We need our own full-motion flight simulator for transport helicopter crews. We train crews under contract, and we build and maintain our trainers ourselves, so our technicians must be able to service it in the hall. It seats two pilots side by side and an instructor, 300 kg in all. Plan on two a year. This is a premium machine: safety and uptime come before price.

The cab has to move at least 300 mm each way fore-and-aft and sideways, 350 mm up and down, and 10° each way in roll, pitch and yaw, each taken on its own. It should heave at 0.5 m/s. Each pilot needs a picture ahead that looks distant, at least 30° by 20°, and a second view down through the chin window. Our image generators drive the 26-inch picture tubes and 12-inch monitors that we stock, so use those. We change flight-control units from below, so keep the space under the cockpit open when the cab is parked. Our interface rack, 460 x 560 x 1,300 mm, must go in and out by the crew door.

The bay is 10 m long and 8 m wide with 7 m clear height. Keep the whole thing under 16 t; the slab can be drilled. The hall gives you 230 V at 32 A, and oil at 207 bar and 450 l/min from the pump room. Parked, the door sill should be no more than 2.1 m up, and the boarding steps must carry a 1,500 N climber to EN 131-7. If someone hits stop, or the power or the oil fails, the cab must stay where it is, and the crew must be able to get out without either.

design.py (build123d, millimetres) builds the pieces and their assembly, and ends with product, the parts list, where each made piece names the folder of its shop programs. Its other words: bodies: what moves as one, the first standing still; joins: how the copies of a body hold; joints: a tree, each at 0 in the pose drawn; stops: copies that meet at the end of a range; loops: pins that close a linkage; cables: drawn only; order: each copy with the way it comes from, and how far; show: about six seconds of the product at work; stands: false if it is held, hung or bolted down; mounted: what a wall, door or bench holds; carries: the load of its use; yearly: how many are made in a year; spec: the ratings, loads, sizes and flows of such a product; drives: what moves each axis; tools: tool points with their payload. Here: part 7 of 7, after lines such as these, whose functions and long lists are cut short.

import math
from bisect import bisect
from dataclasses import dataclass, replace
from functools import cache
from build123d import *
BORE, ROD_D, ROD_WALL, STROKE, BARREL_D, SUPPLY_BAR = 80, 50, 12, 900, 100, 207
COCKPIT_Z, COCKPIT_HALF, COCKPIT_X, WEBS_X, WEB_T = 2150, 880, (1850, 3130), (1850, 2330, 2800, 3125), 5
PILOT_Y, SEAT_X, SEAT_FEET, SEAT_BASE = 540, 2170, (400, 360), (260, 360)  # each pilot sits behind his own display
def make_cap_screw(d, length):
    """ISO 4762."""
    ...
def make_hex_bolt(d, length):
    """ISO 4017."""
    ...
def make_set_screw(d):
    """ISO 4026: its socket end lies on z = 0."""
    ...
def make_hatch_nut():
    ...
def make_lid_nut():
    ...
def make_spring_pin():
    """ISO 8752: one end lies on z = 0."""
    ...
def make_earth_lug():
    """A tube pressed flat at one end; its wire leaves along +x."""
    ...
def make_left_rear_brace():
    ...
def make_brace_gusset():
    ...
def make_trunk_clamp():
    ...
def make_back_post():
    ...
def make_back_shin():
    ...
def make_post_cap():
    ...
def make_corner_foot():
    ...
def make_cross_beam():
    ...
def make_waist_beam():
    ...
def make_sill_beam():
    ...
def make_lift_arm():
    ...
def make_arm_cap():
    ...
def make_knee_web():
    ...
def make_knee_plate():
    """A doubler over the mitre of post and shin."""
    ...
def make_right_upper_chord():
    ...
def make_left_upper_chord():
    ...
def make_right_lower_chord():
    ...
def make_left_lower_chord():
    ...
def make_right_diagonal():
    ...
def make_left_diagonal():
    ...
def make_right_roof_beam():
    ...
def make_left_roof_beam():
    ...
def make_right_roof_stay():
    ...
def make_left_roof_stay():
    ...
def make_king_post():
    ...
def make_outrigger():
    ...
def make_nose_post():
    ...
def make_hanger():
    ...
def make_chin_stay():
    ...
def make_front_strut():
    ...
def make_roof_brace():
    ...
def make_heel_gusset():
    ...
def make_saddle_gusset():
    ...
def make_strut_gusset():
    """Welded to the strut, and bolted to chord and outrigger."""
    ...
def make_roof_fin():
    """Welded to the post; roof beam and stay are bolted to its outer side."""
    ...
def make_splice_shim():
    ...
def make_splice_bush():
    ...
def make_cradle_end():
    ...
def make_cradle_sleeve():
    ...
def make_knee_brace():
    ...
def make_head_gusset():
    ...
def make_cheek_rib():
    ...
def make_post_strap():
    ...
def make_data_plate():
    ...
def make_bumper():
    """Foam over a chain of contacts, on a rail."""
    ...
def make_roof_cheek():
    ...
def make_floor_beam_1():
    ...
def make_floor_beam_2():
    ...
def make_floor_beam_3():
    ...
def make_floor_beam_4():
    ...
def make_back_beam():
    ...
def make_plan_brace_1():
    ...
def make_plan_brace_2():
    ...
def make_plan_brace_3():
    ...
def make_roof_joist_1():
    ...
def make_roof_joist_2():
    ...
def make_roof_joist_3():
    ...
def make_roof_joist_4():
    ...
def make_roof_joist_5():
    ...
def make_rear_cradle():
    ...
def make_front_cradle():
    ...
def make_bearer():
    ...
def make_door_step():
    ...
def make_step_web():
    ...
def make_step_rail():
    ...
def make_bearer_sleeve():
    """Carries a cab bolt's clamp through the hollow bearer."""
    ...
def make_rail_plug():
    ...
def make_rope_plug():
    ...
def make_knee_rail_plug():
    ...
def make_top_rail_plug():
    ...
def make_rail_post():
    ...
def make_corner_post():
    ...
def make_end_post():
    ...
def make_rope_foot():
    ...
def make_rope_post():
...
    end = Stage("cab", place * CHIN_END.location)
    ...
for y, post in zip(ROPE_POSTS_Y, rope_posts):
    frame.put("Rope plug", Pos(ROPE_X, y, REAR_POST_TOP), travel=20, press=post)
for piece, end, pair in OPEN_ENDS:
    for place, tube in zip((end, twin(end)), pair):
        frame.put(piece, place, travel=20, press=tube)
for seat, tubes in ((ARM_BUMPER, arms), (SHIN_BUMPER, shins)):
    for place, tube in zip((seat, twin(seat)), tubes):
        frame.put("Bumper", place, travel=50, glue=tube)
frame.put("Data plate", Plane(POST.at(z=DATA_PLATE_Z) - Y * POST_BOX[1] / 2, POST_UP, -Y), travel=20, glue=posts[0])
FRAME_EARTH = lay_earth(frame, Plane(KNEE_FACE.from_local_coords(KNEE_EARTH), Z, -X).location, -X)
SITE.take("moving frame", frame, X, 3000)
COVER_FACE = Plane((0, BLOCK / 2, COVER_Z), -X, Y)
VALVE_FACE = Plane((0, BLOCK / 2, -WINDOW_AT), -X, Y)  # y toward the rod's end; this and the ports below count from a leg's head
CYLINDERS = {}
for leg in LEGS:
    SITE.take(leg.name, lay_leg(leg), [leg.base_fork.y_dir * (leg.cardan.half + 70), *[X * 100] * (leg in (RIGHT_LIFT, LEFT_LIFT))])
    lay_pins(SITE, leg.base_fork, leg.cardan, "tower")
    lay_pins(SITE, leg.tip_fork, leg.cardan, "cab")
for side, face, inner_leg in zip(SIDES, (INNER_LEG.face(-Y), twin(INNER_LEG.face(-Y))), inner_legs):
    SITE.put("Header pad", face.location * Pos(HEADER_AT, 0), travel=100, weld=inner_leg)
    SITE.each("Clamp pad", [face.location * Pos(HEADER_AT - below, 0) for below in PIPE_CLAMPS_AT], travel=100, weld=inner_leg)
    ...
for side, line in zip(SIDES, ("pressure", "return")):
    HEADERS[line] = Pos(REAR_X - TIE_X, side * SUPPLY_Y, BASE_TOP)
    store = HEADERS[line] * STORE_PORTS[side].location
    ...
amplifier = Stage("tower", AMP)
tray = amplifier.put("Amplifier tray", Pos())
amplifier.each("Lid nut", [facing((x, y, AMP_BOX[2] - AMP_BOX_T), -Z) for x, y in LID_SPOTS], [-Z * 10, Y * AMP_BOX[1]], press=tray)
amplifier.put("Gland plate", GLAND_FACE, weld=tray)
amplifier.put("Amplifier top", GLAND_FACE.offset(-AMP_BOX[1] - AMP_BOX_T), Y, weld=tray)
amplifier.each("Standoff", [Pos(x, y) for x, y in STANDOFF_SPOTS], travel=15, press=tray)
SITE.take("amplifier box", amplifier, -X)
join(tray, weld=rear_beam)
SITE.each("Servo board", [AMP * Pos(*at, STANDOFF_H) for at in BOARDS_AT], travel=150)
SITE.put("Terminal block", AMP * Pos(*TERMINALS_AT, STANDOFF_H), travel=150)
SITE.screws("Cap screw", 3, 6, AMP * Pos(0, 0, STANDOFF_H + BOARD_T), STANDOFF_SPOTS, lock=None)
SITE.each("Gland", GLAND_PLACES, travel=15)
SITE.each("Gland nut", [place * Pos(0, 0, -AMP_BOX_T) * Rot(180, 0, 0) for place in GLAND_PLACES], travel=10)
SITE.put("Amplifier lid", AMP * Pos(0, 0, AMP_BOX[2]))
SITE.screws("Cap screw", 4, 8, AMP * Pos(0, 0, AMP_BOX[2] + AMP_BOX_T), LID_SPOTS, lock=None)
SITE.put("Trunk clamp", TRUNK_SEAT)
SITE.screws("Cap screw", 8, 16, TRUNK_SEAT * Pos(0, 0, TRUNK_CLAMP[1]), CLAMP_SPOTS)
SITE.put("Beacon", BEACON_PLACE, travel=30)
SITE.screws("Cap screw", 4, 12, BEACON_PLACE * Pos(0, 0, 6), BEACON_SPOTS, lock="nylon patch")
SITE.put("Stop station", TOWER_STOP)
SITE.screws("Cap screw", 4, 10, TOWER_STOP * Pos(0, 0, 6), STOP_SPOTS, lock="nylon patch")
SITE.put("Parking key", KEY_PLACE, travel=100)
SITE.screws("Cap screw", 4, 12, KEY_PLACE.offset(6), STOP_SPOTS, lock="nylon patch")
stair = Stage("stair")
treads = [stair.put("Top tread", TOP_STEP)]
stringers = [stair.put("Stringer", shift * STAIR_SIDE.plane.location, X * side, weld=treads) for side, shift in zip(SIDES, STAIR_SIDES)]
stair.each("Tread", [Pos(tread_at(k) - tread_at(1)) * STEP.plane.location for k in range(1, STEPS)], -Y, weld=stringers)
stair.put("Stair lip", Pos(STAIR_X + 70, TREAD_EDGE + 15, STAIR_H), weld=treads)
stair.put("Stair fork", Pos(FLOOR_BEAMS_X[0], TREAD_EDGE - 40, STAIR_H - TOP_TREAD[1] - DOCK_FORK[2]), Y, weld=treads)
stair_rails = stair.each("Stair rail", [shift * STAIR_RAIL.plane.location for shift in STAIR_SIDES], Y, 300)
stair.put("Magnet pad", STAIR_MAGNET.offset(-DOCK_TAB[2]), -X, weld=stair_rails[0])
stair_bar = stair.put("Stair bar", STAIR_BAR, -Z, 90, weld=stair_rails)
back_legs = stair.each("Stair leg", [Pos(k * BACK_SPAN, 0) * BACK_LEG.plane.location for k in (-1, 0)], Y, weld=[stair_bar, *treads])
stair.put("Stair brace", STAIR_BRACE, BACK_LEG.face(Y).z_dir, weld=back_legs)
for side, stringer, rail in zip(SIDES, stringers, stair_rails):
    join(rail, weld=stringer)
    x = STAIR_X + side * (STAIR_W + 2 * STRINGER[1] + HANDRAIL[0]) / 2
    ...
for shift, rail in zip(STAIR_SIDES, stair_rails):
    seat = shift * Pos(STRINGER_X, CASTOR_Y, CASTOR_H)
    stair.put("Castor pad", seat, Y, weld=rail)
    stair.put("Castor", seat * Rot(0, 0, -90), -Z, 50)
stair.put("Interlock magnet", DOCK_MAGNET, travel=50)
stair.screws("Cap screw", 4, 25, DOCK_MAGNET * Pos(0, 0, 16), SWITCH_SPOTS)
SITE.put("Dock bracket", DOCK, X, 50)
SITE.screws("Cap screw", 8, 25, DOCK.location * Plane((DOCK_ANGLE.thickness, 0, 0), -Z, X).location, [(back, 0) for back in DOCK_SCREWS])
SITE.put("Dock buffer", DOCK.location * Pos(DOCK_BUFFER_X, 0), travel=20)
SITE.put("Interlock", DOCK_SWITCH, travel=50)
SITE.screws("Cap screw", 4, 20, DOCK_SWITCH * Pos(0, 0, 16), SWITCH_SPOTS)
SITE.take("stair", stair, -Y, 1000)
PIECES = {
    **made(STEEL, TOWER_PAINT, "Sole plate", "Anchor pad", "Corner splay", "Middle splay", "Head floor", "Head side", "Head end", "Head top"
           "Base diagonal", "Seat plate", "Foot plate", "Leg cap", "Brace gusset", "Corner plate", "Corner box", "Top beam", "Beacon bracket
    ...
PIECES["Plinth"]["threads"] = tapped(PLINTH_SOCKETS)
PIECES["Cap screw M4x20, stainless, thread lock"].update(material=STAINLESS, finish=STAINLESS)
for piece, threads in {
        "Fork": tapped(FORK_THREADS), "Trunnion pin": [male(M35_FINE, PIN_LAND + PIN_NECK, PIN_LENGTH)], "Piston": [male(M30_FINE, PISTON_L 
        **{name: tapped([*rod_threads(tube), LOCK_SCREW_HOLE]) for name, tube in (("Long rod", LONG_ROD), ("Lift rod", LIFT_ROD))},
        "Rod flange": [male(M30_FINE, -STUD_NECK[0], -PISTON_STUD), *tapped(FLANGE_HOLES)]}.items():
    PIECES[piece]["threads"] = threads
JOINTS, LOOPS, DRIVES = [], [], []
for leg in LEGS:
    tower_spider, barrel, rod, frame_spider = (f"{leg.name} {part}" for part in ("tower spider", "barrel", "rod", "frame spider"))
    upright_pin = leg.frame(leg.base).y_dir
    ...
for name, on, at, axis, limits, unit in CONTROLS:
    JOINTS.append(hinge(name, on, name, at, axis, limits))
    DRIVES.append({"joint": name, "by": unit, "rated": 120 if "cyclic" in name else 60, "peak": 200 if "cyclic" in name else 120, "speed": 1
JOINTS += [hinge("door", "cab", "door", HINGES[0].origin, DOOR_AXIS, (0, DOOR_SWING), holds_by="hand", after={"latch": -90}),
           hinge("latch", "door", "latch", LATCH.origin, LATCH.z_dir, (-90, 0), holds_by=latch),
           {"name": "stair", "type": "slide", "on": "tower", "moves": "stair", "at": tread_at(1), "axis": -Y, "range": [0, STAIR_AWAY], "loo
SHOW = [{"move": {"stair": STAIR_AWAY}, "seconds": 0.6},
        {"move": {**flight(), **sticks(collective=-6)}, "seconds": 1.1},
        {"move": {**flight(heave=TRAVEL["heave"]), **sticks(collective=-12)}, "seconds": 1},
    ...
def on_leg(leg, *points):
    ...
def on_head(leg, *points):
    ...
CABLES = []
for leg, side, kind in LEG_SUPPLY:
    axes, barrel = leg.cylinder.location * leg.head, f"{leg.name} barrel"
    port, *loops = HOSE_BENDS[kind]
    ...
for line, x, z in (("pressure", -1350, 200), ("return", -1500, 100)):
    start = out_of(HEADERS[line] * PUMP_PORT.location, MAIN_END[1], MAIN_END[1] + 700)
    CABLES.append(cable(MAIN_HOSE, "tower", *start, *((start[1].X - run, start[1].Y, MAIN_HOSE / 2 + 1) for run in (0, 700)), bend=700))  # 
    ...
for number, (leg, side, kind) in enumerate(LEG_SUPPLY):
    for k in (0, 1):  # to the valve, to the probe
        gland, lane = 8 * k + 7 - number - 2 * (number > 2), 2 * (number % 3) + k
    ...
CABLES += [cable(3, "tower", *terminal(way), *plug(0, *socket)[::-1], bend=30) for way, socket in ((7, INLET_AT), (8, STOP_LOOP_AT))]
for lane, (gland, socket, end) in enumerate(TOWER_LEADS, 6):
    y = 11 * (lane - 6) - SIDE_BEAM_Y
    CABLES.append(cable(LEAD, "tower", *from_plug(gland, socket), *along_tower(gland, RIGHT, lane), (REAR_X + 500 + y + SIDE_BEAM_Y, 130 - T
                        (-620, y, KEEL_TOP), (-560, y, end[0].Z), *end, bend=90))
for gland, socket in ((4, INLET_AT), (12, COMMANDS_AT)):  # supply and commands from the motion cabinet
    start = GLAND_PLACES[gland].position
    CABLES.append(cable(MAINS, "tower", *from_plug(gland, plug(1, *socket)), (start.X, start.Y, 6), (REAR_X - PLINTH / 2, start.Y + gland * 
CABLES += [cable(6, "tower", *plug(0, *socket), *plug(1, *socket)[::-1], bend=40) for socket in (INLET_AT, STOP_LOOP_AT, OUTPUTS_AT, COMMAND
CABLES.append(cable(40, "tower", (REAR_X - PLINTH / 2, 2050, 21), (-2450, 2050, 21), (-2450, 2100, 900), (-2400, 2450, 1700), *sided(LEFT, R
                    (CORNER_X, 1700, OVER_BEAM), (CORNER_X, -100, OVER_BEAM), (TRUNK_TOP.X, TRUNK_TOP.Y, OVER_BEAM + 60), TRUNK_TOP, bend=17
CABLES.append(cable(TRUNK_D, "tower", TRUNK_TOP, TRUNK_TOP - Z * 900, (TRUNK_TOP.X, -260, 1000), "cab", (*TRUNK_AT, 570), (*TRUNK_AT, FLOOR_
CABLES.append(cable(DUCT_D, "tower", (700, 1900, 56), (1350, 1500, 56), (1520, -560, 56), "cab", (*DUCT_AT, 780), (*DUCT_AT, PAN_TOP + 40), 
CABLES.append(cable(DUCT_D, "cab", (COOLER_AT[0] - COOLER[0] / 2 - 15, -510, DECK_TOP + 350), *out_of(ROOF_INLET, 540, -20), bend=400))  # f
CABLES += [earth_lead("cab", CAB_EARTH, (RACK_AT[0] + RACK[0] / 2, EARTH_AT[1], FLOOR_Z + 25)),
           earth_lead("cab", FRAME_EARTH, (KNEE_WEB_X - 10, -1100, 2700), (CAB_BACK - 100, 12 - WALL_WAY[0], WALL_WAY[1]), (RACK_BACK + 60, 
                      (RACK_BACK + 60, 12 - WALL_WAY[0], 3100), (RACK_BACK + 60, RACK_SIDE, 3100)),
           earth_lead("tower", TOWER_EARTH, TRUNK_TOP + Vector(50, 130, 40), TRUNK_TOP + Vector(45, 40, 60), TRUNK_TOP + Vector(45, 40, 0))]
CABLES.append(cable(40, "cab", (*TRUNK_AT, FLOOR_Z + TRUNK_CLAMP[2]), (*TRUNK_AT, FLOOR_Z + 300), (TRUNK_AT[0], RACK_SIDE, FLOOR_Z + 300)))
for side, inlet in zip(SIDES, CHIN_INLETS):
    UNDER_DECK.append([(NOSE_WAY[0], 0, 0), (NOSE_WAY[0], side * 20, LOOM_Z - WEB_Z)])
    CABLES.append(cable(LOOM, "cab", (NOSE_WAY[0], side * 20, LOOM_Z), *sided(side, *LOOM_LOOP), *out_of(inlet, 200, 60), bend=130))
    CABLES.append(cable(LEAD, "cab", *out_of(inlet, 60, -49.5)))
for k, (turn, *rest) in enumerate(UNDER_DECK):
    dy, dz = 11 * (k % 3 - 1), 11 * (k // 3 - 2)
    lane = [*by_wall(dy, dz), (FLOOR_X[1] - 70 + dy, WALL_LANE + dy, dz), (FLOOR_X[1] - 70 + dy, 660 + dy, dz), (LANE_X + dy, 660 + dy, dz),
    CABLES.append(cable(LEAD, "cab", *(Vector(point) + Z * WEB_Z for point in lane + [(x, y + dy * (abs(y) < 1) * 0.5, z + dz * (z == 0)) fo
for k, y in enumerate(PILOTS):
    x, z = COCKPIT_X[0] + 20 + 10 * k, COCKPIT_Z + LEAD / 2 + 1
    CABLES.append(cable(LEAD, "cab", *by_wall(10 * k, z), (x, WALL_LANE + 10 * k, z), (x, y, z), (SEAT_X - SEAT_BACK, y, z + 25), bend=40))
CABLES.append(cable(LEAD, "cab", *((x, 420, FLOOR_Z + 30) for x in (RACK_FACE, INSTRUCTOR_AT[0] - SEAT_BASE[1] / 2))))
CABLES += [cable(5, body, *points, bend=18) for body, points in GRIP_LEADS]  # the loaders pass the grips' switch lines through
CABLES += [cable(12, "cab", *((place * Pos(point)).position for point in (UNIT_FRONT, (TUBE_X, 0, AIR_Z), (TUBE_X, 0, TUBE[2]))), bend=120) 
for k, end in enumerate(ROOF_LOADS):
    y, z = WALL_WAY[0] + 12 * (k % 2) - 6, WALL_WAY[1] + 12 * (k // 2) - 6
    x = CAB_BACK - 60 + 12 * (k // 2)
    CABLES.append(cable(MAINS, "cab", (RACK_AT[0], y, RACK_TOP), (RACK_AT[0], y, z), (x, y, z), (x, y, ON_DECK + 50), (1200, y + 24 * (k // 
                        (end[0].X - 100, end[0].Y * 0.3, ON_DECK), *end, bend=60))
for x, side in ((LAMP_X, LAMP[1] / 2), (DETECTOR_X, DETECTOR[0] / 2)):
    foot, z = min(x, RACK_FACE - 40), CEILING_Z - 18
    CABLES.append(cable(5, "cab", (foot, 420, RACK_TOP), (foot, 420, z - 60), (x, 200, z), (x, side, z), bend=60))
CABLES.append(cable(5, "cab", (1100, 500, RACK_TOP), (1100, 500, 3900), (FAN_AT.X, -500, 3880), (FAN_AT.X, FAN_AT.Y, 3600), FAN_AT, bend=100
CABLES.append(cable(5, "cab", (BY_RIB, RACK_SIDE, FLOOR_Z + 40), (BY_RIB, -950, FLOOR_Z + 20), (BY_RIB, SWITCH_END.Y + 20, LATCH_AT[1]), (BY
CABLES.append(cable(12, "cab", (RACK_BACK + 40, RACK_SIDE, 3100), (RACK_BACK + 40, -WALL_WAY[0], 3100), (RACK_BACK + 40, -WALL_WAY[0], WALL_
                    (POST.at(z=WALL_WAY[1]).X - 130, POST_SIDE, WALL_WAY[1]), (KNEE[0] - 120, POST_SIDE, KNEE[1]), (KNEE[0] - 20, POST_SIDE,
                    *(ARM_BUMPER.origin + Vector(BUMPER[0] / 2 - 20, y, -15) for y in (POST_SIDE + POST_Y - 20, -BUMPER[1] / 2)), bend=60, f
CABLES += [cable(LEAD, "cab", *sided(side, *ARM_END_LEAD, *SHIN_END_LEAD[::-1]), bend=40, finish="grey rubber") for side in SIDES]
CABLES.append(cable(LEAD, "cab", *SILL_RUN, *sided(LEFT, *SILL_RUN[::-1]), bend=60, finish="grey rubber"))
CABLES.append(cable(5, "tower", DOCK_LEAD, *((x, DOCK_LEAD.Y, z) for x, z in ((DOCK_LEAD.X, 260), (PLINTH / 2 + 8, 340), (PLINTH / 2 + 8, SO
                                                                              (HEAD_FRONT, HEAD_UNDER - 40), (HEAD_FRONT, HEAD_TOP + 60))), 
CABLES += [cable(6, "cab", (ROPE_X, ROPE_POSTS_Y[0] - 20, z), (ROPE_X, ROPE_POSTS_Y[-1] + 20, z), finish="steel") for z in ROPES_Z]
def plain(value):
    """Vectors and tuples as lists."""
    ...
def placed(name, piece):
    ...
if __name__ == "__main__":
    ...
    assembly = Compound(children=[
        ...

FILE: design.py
        *placed("Left rear brace", make_left_rear_brace()),  # Left rear brace
        *placed("Brace gusset", make_brace_gusset()),  # Brace gusset
        *placed("Cross beam", make_cross_beam()),  # Cross beam
        *placed("Back post", make_back_post()),  # Back post
        *placed("Back shin", make_back_shin()),  # Back shin
        *placed("Waist beam", make_waist_beam()),  # Waist beam
        *placed("Sill beam", make_sill_beam()),  # Sill beam
        *placed("Back beam", make_back_beam()),  # Back beam
        *placed("Post cap", make_post_cap()),  # Post cap
        *placed("Roof fin", make_roof_fin()),  # Roof fin
        *placed("Lift arm", make_lift_arm()),  # Lift arm
        *placed("Arm cap", make_arm_cap()),  # Arm cap
        *placed("Knee web", make_knee_web()),  # Knee web
        *placed("Knee plate", make_knee_plate()),  # Knee plate
        *placed("Right top frame stub", make_right_top_frame_stub()),  # Right top frame stub
        *placed("Left top frame stub", make_left_top_frame_stub()),  # Left top frame stub
        *placed("Sway horn", make_sway_horn()),  # Sway horn
        *placed("Horn brace", make_horn_brace()),  # Horn brace
        *placed("Horn strut", make_horn_strut()),  # Horn strut
        *placed("Right lift frame stub", make_right_lift_frame_stub()),  # Right lift frame stub
        *placed("Left lift frame stub", make_left_lift_frame_stub()),  # Left lift frame stub
        *placed("Keel frame stub", make_keel_frame_stub()),  # Keel frame stub
        *placed("Right lower chord", make_right_lower_chord()),  # Right lower chord
        *placed("Left lower chord", make_left_lower_chord()),  # Left lower chord
        *placed("Right diagonal", make_right_diagonal()),  # Right diagonal
        *placed("Left diagonal", make_left_diagonal()),  # Left diagonal
        *placed("King post", make_king_post()),  # King post
        *placed("Right upper chord", make_right_upper_chord()),  # Right upper chord
        *placed("Left upper chord", make_left_upper_chord()),  # Left upper chord
        *placed("Outrigger", make_outrigger()),  # Outrigger
        *placed("Hanger", make_hanger()),  # Hanger
        *placed("Nose post", make_nose_post()),  # Nose post
        *placed("Chin stay", make_chin_stay()),  # Chin stay
        *placed("Splice bush", make_splice_bush()),  # Splice bush

        *placed("Cradle sleeve", make_cradle_sleeve()),  # Cradle sleeve
        *placed("Floor beam 1", make_floor_beam_1()),  # Floor beam 1
        *placed("Floor beam 2", make_floor_beam_2()),  # Floor beam 2
        *placed("Floor beam 3", make_floor_beam_3()),  # Floor beam 3
        *placed("Floor beam 4", make_floor_beam_4()),  # Floor beam 4
        *placed("Plan brace 1", make_plan_brace_1()),  # Plan brace 1
        *placed("Plan brace 2", make_plan_brace_2()),  # Plan brace 2
        *placed("Plan brace 3", make_plan_brace_3()),  # Plan brace 3
        *placed("Bearer", make_bearer()),  # Bearer
        *placed("Bearer sleeve", make_bearer_sleeve()),  # Bearer sleeve
        *placed("Step web", make_step_web()),  # Step web
        *placed("Door step", make_door_step()),  # Door step
        *placed("Step rail", make_step_rail()),  # Step rail
        *placed("Heel gusset", make_heel_gusset()),  # Heel gusset
        *placed("Saddle gusset", make_saddle_gusset()),  # Saddle gusset
        *placed("Rope foot", make_rope_foot()),  # Rope foot
        *placed("Rope post", make_rope_post()),  # Rope post
        *placed("Belly pan", make_belly_pan()),  # Belly pan
        *placed("Hatch nut", make_hatch_nut()),  # Hatch nut
        *placed("Floor joist", make_floor_joist()),  # Floor joist
        *placed("Joist bar", make_joist_bar()),  # Joist bar
        *placed("Deck web", make_deck_web()),  # Deck web
        *placed("Cabin floor", make_cabin_floor()),  # Cabin floor
        *placed("Cockpit deck", make_cockpit_deck()),  # Cockpit deck
        *placed("Loader bracket", make_loader_bracket()),  # Loader bracket
        *placed("Console side", make_console_side()),  # Console side
        *placed("Panel stay", make_panel_stay()),  # Panel stay
        *placed("Console top", make_console_top()),  # Console top
        *placed("Instrument panel", make_instrument_panel()),  # Instrument panel
        *placed("Rear rib", make_rear_rib()),  # Rear rib
        *placed("Front rib", make_front_rib()),  # Front rib
        *placed("Cockpit rib", make_cockpit_rib()),  # Cockpit rib
        *placed("Ceiling plate", make_ceiling_plate()),  # Ceiling plate
        *placed("Latch side skin", make_latch_side_skin()),  # Latch side skin
        *placed("Hinge side skin", make_hinge_side_skin()),  # Hinge side skin
        *placed("Right front skin", make_right_front_skin()),  # Right front skin
        *placed("Door stop", make_door_stop()),  # Door stop
        *placed("Switch pad", make_switch_pad()),  # Switch pad
        *placed("Cab lug", make_cab_lug()),  # Cab lug
        *placed("Left rear skin", make_left_rear_skin()),  # Left rear skin
        *placed("Left front skin", make_left_front_skin()),  # Left front skin
        *placed("Roof skin", make_roof_skin()),  # Roof skin
        *placed("Rear wall", make_rear_wall()),  # Rear wall
        *placed("Front frame", make_front_frame()),  # Front frame
        *placed("Nose cone", make_nose_cone()),  # Nose cone
        *placed("Hood back", make_hood_back()),  # Hood back
        *placed("Hood shell", make_hood_shell()),  # Hood shell
        *placed("Hood cheek", make_hood_cheek()),  # Hood cheek
        *placed("Vent shell", make_vent_shell()),  # Vent shell
        *placed("Vent cheek", make_vent_cheek()),  # Vent cheek
        *placed("Vent baffle", make_vent_baffle()),  # Vent baffle
        *placed("Vent grille", make_vent_grille()),  # Vent grille
        *placed("Fan", make_fan()),  # Fan
        *placed("Cap screw M4x45, thread lock", make_cap_screw(4, 45)),  # Cap screw M4x45, thread lock
        *placed("Instrument cluster", make_instrument_cluster()),  # Instrument cluster
        *placed("Cap screw M4x10, thread lock", make_cap_screw(4, 10)),  # Cap screw M4x10, thread lock
        *placed("Control head", make_control_head()),  # Control head
        *placed("Cap screw M4x10, nylon patch", make_cap_screw(4, 10)),  # Cap screw M4x10, nylon patch
        *placed("Stop station", make_stop_station()),  # Stop station
        *placed("Cap screw M4x12, nylon patch", make_cap_screw(4, 12)),  # Cap screw M4x12, nylon patch
        *placed("Loader case", make_loader_case()),  # Loader case
        *placed("Loader output", make_loader_output()),  # Loader output
        *placed("Cap screw M8x25, thread lock", make_cap_screw(8, 25)),  # Cap screw M8x25, thread lock
        *placed("Collective lever", make_collective_lever()),  # Collective lever
        *placed("Cap screw M6x20, thread lock", make_cap_screw(6, 20)),  # Cap screw M6x20, thread lock
        *placed("Collective grip", make_collective_grip()),  # Collective grip
        *placed("Spring pin", make_spring_pin()),  # Spring pin
        *placed("Rudder bar", make_rudder_bar()),  # Rudder bar
        *placed("Pedal", make_pedal()),  # Pedal
        *placed("Gimbal case", make_gimbal_case()),  # Gimbal case
        *placed("Gimbal ring", make_gimbal_ring()),  # Gimbal ring
        *placed("Gimbal socket", make_gimbal_socket()),  # Gimbal socket
        *placed("Cyclic stick", make_cyclic_stick()),  # Cyclic stick
        *placed("Cyclic grip", make_cyclic_grip()),  # Cyclic grip
        *placed("Seat", make_seat()),  # Seat
        *placed("Cap screw M8x20, thread lock", make_cap_screw(8, 20)),  # Cap screw M8x20, thread lock
        *placed("Cabin lamp", make_cabin_lamp()),  # Cabin lamp
        *placed("Smoke detector", make_smoke_detector()),  # Smoke detector
        *placed("Escape ladder", make_escape_ladder()),  # Escape ladder
        *placed("Rack", make_rack()),  # Rack
        *placed("Earth lug", make_earth_lug()),  # Earth lug
        *placed("Cap screw M8x12, thread lock", make_cap_screw(8, 12)),  # Cap screw M8x12, thread lock
        *placed("Trunk clamp", make_trunk_clamp()),  # Trunk clamp
        *placed("Cap screw M8x16, thread lock", make_cap_screw(8, 16)),  # Cap screw M8x16, thread lock
        *placed("Instructor seat", make_instructor_seat()),  # Instructor seat
        *placed("Interlock", make_interlock()),  # Interlock
        *placed("Cap screw M4x25, thread lock", make_cap_screw(4, 25)),  # Cap screw M4x25, thread lock
        *placed("Latch striker", make_latch_striker()),  # Latch striker
        *placed("Door", make_door()),  # Door
        *placed("Latch stile", make_latch_stile()),  # Latch stile
        *placed("Hinge stile", make_hinge_stile()),  # Hinge stile
        *placed("Door rail", make_door_rail()),  # Door rail
        *placed("Door lug", make_door_lug()),  # Door lug
        *placed("Interlock magnet", make_interlock_magnet()),  # Interlock magnet
        *placed("Peephole", make_peephole()),  # Peephole
        *placed("Door seal", make_door_seal()),  # Door seal
        *placed("Latch body", make_latch_body()),  # Latch body
        *placed("Latch handle", make_latch_handle()),  # Latch handle
        *placed("Latch nut", make_latch_nut()),  # Latch nut
        *placed("Hinge pin", make_hinge_pin()),  # Hinge pin
        *placed("Latch cam", make_latch_cam()),  # Latch cam
        *placed("Inside lever", make_inside_lever()),  # Inside lever
        *placed("Cap screw M6x16, thread lock", make_cap_screw(6, 16)),  # Cap screw M6x16, thread lock
        *placed("Hatch cover", make_hatch_cover()),  # Hatch cover
        *placed("Cap screw M6x12, thread lock", make_cap_screw(6, 12)),  # Cap screw M6x12, thread lock
        *placed("Trunk grommet", make_trunk_grommet()),  # Trunk grommet
        *placed("Duct grommet", make_duct_grommet()),  # Duct grommet
        *placed("Nose grommet", make_nose_grommet()),  # Nose grommet
        *placed("Wall grommet", make_wall_grommet()),  # Wall grommet
        *placed("Roof grommet", make_roof_grommet()),  # Roof grommet
        *placed("Right window blank", make_right_window_blank()),  # Right window blank
        *placed("Right window bar", make_right_window_bar()),  # Right window bar
        *placed("Right upper window bar", make_right_upper_window_bar()),  # Right upper window bar
        *placed("Left window blank", make_left_window_blank()),  # Left window blank
        *placed("Left window bar", make_left_window_bar()),  # Left window bar
        *placed("Left upper window bar", make_left_upper_window_bar()),  # Left upper window bar
        *placed("Jettison handle", make_jettison_handle()),  # Jettison handle
        *placed("Drain plug", make_drain_plug()),  # Drain plug
        *placed("Windscreen", make_windscreen()),  # Windscreen
        *placed("Hex bolt M10x150, thread lock", make_hex_bolt(10, 150)),  # Hex bolt M10x150, thread lock
        *placed("Roof joist 1", make_roof_joist_1()),  # Roof joist 1
        *placed("Right roof beam", make_right_roof_beam()),  # Right roof beam
        *placed("Left roof beam", make_left_roof_beam()),  # Left roof beam
        *placed("Roof joist 2", make_roof_joist_2()),  # Roof joist 2
        *placed("Roof joist 3", make_roof_joist_3()),  # Roof joist 3
        *placed("Roof joist 4", make_roof_joist_4()),  # Roof joist 4
        *placed("Roof joist 5", make_roof_joist_5()),  # Roof joist 5
        *placed("Front strut", make_front_strut()),  # Front strut
        *placed("Right roof stay", make_right_roof_stay()),  # Right roof stay
        *placed("Left roof stay", make_left_roof_stay()),  # Left roof stay
        *placed("Roof brace", make_roof_brace()),  # Roof brace
        *placed("Knee brace", make_knee_brace()),  # Knee brace
        *placed("Head gusset", make_head_gusset()),  # Head gusset
        *placed("Strut gusset", make_strut_gusset()),  # Strut gusset
        *placed("Roof cheek", make_roof_cheek()),  # Roof cheek
        *placed("Cheek rib", make_cheek_rib()),  # Cheek rib
        *placed("Roof deck", make_roof_deck()),  # Roof deck
        *placed("Display boss", make_display_boss()),  # Display boss
        *placed("Knee rail", make_knee_rail()),  # Knee rail
        *placed("Rail post", make_rail_post()),  # Rail post
        *placed("End post", make_end_post()),  # End post
        *placed("Corner post", make_corner_post()),  # Corner post
        *placed("Corner foot", make_corner_foot()),  # Corner foot
        *placed("Top rail", make_top_rail()),  # Top rail
        *placed("Post strap", make_post_strap()),  # Post strap
        *placed("Case frame", make_case_frame()),  # Case frame
        *placed("Case upper back", make_case_upper_back()),  # Case upper back
        *placed("Case upper side", make_case_upper_side()),  # Case upper side
        *placed("Case top", make_case_top()),  # Case top
        *placed("Case cleat", make_case_cleat()),  # Case cleat
        *placed("Case shelf", make_case_shelf()),  # Case shelf
        *placed("Case lower front", make_case_lower_front()),  # Case lower front
        *placed("Case lower side", make_case_lower_side()),  # Case lower side
        *placed("Hood rib", make_hood_rib()),  # Hood rib
        *placed("Case strap", make_case_strap()),  # Case strap
        *placed("Case trim", make_case_trim()),  # Case trim
        *placed("Picture tube", make_picture_tube()),  # Picture tube
        *placed("Case cover", make_case_cover()),  # Case cover
        *placed("Cap screw M6x10, thread lock", make_cap_screw(6, 10)),  # Cap screw M6x10, thread lock
        *placed("Spherical mirror", make_spherical_mirror()),  # Spherical mirror
        *placed("Beam splitter", make_beam_splitter()),  # Beam splitter
        *placed("Splitter cradle", make_splitter_cradle()),  # Splitter cradle
        *placed("Hex bolt M10x30, thread lock", make_hex_bolt(10, 30)),  # Hex bolt M10x30, thread lock
        *placed("Light boot", make_light_boot()),  # Light boot
        *placed("Deflection unit", make_deflection_unit()),  # Deflection unit
        *placed("Hex bolt M10x25, thread lock", make_hex_bolt(10, 25)),  # Hex bolt M10x25, thread lock
        *placed("Bellows", make_bellows()),  # Bellows
        *placed("Cooler", make_cooler()),  # Cooler
        *placed("Hex bolt M10x20, thread lock", make_hex_bolt(10, 20)),  # Hex bolt M10x20, thread lock
        *placed("Splice shim", make_splice_shim()),  # Splice shim
        *placed("Hex bolt M16x40, thread lock", make_hex_bolt(16, 40)),  # Hex bolt M16x40, thread lock
        *placed("Rear cradle", make_rear_cradle()),  # Rear cradle
        *placed("Chin back", make_chin_back()),  # Chin back
        *placed("Chin cheek", make_chin_cheek()),  # Chin cheek
        *placed("Chin front", make_chin_front()),  # Chin front
        *placed("Chin cleat", make_chin_cleat()),  # Chin cleat
        *placed("Chin bezel", make_chin_bezel()),  # Chin bezel
        *placed("Front cradle", make_front_cradle()),  # Front cradle
        *placed("Cradle end", make_cradle_end()),  # Cradle end
        *placed("Chin lens", make_chin_lens()),  # Chin lens
        *placed("Hex bolt M12x75, thread lock", make_hex_bolt(12, 75)),  # Hex bolt M12x75, thread lock
        *placed("Chin grommet", make_chin_grommet()),  # Chin grommet
        *placed("Chin end", make_chin_end()),  # Chin end
        *placed("Chin monitor", make_chin_monitor()),  # Chin monitor
        *placed("Rope plug", make_rope_plug()),  # Rope plug
        *placed("Rail plug", make_rail_plug()),  # Rail plug
        *placed("Knee rail plug", make_knee_rail_plug()),  # Knee rail plug
        *placed("Top rail plug", make_top_rail_plug()),  # Top rail plug
        *placed("Bumper", make_bumper()),  # Bumper
        *placed("Data plate", make_data_plate()),  # Data plate
        *placed("Keel fork", make_keel_fork()),  # Keel fork
        *placed("Cap screw M12x50, thread lock", make_cap_screw(12, 50)),  # Cap screw M12x50, thread lock
        *placed("Fork", make_fork()),  # Fork
        *placed("Cap screw M12x45, thread lock", make_cap_screw(12, 45)),  # Cap screw M12x45, thread lock
        *placed("Barrel", make_barrel()),  # Barrel
        *placed("Port block", make_port_block()),  # Port block
        *placed("Piston", make_piston()),  # Piston
        *placed("Piston ring", make_piston_ring()),  # Piston ring
        *placed("Guide band", make_guide_band()),  # Guide band
        *placed("Magnet spacer", make_magnet_spacer()),  # Magnet spacer
        *placed("Probe magnet", make_probe_magnet()),  # Probe magnet
        *placed("Cap screw M4x20, stainless, thread lock", make_cap_screw(4, 20)),  # Cap screw M4x20, stainless, thread lock
        *placed("Stud ring", make_stud_ring()),  # Stud ring
        *placed("Long rod", make_long_rod()),  # Long rod
        *placed("Set screw M6x10, thread lock", make_set_screw(6)),  # Set screw M6x10, thread lock
        *placed("Bearing tube", make_bearing_tube()),  # Bearing tube
        *placed("Back-up ring", make_back_up_ring()),  # Back-up ring
        *placed("Spigot ring", make_spigot_ring()),  # Spigot ring
        *placed("Nose ring", make_nose_ring()),  # Nose ring
        *placed("Restrictor", make_restrictor()),  # Restrictor
        *placed("Set screw M8x10, thread lock", make_set_screw(8)),  # Set screw M8x10, thread lock
        *placed("Rod seal", make_rod_seal()),  # Rod seal
        *placed("Wiper", make_wiper()),  # Wiper
        *placed("Head plate", make_head_plate()),  # Head plate
        *placed("Rod lock", make_rod_lock()),  # Rod lock
        *placed("Cap screw M16x200, thread lock", make_cap_screw(16, 200)),  # Cap screw M16x200, thread lock
        *placed("Rod flange", make_rod_flange()),  # Rod flange
        *placed("Cap plug", make_cap_plug()),  # Cap plug
        *placed("Probe ring", make_probe_ring()),  # Probe ring
        *placed("Length probe", make_length_probe()),  # Length probe
        *placed("Cap plate", make_cap_plate()),  # Cap plate
        *placed("Lead bush", make_lead_bush()),  # Lead bush
        *placed("Cap screw M16x45, thread lock", make_cap_screw(16, 45)),  # Cap screw M16x45, thread lock
        *placed("Jumper fitting", make_jumper_fitting()),  # Jumper fitting
        *placed("Window ring", make_window_ring()),  # Window ring
        *placed("Manifold", make_manifold()),  # Manifold
        *placed("Pipe fitting", make_pipe_fitting()),  # Pipe fitting
        *placed("Feed pipe", make_feed_pipe()),  # Feed pipe
        *placed("Port cover", make_port_cover()),  # Port cover
        *placed("Cap screw M10x60, thread lock", make_cap_screw(10, 60)),  # Cap screw M10x60, thread lock
        *placed("Abort valve", make_abort_valve()),  # Abort valve
        *placed("Servo valve", make_servo_valve()),  # Servo valve
        *placed("Cap screw M10x160, thread lock", make_cap_screw(10, 160)),  # Cap screw M10x160, thread lock
        *placed("Port plug", make_port_plug()),  # Port plug
        *placed("Hose fitting", make_hose_fitting()),  # Hose fitting
        *placed("Lead tie", make_lead_tie()),  # Lead tie
        *placed("Keel spider", make_keel_spider()),  # Keel spider
        *placed("Keel bearing cup", make_keel_bearing_cup()),  # Keel bearing cup
        *placed("Keel bearing cone", make_keel_bearing_cone()),  # Keel bearing cone
        *placed("Grease nipple", make_grease_nipple()),  # Grease nipple
        *placed("Pin shim", make_pin_shim()),  # Pin shim
        *placed("Keel pin", make_keel_pin()),  # Keel pin
        *placed("Lift barrel", make_lift_barrel()),  # Lift barrel
        *placed("Lift rod", make_lift_rod()),  # Lift rod
        *placed("Lift feed pipe", make_lift_feed_pipe()),  # Lift feed pipe
        *placed("Spider", make_spider()),  # Spider
        *placed("Bearing cup", make_bearing_cup()),  # Bearing cup
        *placed("Bearing cone", make_bearing_cone()),  # Bearing cone
        *placed("Trunnion pin", make_trunnion_pin()),  # Trunnion pin
        *placed("Trunnion nut", make_trunnion_nut()),  # Trunnion nut
        *placed("Extension foot", make_extension_foot()),  # Extension foot
        *placed("Extension tube", make_extension_tube()),  # Extension tube
        *placed("Extension head", make_extension_head()),  # Extension head
        *placed("Cap screw M16x80, thread lock", make_cap_screw(16, 80)),  # Cap screw M16x80, thread lock
        *placed("Header pad", make_header_pad()),  # Header pad
        *placed("Clamp pad", make_clamp_pad()),  # Clamp pad
        *placed("Header", make_header()),  # Header
        *placed("Riser fitting", make_riser_fitting()),  # Riser fitting
        *placed("Cap screw M10x30, thread lock", make_cap_screw(10, 30)),  # Cap screw M10x30, thread lock
        *placed("Riser pipe", make_riser_pipe()),  # Riser pipe
        *placed("Pipe clamp", make_pipe_clamp()),  # Pipe clamp
        *placed("Riser union", make_riser_union()),  # Riser union
        *placed("Cap screw M10x100, thread lock", make_cap_screw(10, 100)),  # Cap screw M10x100, thread lock
        *placed("Cap screw M6x70, nylon patch", make_cap_screw(6, 70)),  # Cap screw M6x70, nylon patch
        *placed("Pressure header", make_pressure_header()),  # Pressure header
        *placed("Accumulator clamp", make_accumulator_clamp()),  # Accumulator clamp
        *placed("Main hose end", make_main_hose_end()),  # Main hose end
        *placed("Cap screw M20x70, thread lock", make_cap_screw(20, 70)),  # Cap screw M20x70, thread lock
        *placed("Feed hose end", make_feed_hose_end()),  # Feed hose end
        *placed("Accumulator", make_accumulator()),  # Accumulator
        *placed("Return header", make_return_header()),  # Return header
        *placed("Amplifier tray", make_amplifier_tray()),  # Amplifier tray
        *placed("Lid nut", make_lid_nut()),  # Lid nut
        *placed("Gland plate", make_gland_plate()),  # Gland plate
        *placed("Amplifier top", make_amplifier_top()),  # Amplifier top
        *placed("Standoff", make_standoff()),  # Standoff
        *placed("Servo board", make_servo_board()),  # Servo board
        *placed("Terminal block", make_terminal_block()),  # Terminal block
        *placed("Cap screw M3x6", make_cap_screw(3, 6)),  # Cap screw M3x6
        *placed("Gland", make_gland()),  # Gland
        *placed("Gland nut", make_gland_nut()),  # Gland nut
        *placed("Amplifier lid", make_amplifier_lid()),  # Amplifier lid
        *placed("Cap screw M4x8", make_cap_screw(4, 8)),  # Cap screw M4x8
        *placed("Beacon", make_beacon()),  # Beacon
        *placed("Parking key", make_parking_key()),  # Parking key
        *placed("Top tread", make_top_tread()),  # Top tread
        *placed("Stringer", make_stringer()),  # Stringer
        *placed("Tread", make_tread()),  # Tread
        *placed("Stair lip", make_stair_lip()),  # Stair lip
        *placed("Stair fork", make_stair_fork()),  # Stair fork
        *placed("Stair rail", make_stair_rail()),  # Stair rail
        *placed("Magnet pad", make_magnet_pad()),  # Magnet pad
        *placed("Stair bar", make_stair_bar()),  # Stair bar
        *placed("Stair leg", make_stair_leg()),  # Stair leg
        *placed("Stair brace", make_stair_brace()),  # Stair brace
        *placed("Handrail stay", make_handrail_stay()),  # Handrail stay
        *placed("Handrail", make_handrail()),  # Handrail
        *placed("Handrail plug", make_handrail_plug()),  # Handrail plug
        *placed("Castor pad", make_castor_pad()),  # Castor pad
        *placed("Castor", make_castor()),  # Castor
        *placed("Dock bracket", make_dock_bracket()),  # Dock bracket
        *placed("Dock buffer", make_dock_buffer()),  # Dock buffer
        *placed("Cap screw M4x20, thread lock", make_cap_screw(4, 20)),  # Cap screw M4x20, thread lock
    ])

product = plain({
    "name": "Full-motion helicopter flight simulator",
    "yearly": 2,
    "pieces": PIECES,
    "bodies": BODIES,
    "joins": JOINS,
    "joints": JOINTS,
    "loops": LOOPS,
    "stops": [{"joint": "door", "at": 0, "between": [leaf, door_stop]}, {"joint": "door", "at": DOOR_SWING, "between": [door_lugs[0], hinge_skin]}],
    "drives": DRIVES,
    "tools": [{"on": cockpit, "at": [SEAT_X, 0, COCKPIT_Z + 500], "payload_kg": 300}],  # two pilots and an instructor
    "carries": [{"on": treads, "newtons": 1500}],  # a climber, EN 131-7
    "cables": CABLES,
    "order": [*GROUPS, *SITE.steps],
    "show": SHOW,
    "stands": False,
    "mounted": PLINTHS,  # dowelled to the hall's slab: the rear ones take up to 40 kN of lift
    "spec": {"grams": 13_900_000,  # an estimate: 7 t of machine on 6.9 t of plinths
             "volts": 230,
             "loads": [{"in": cylinder["barrel"], "bar": SUPPLY_BAR} for cylinder in CYLINDERS.values()],
             "flows": [{"of": "oil", "bar": SUPPLY_BAR, "bore": 14, "in": on_head(KEEL, VALVE_FACE.from_local_coords((0, -PORT_R, MANIFOLD_TOP - 3)))[0],
                        "out": on_leg(KEEL, COVER_FACE.from_local_coords((0, 0, 3)))[0]}]},
})
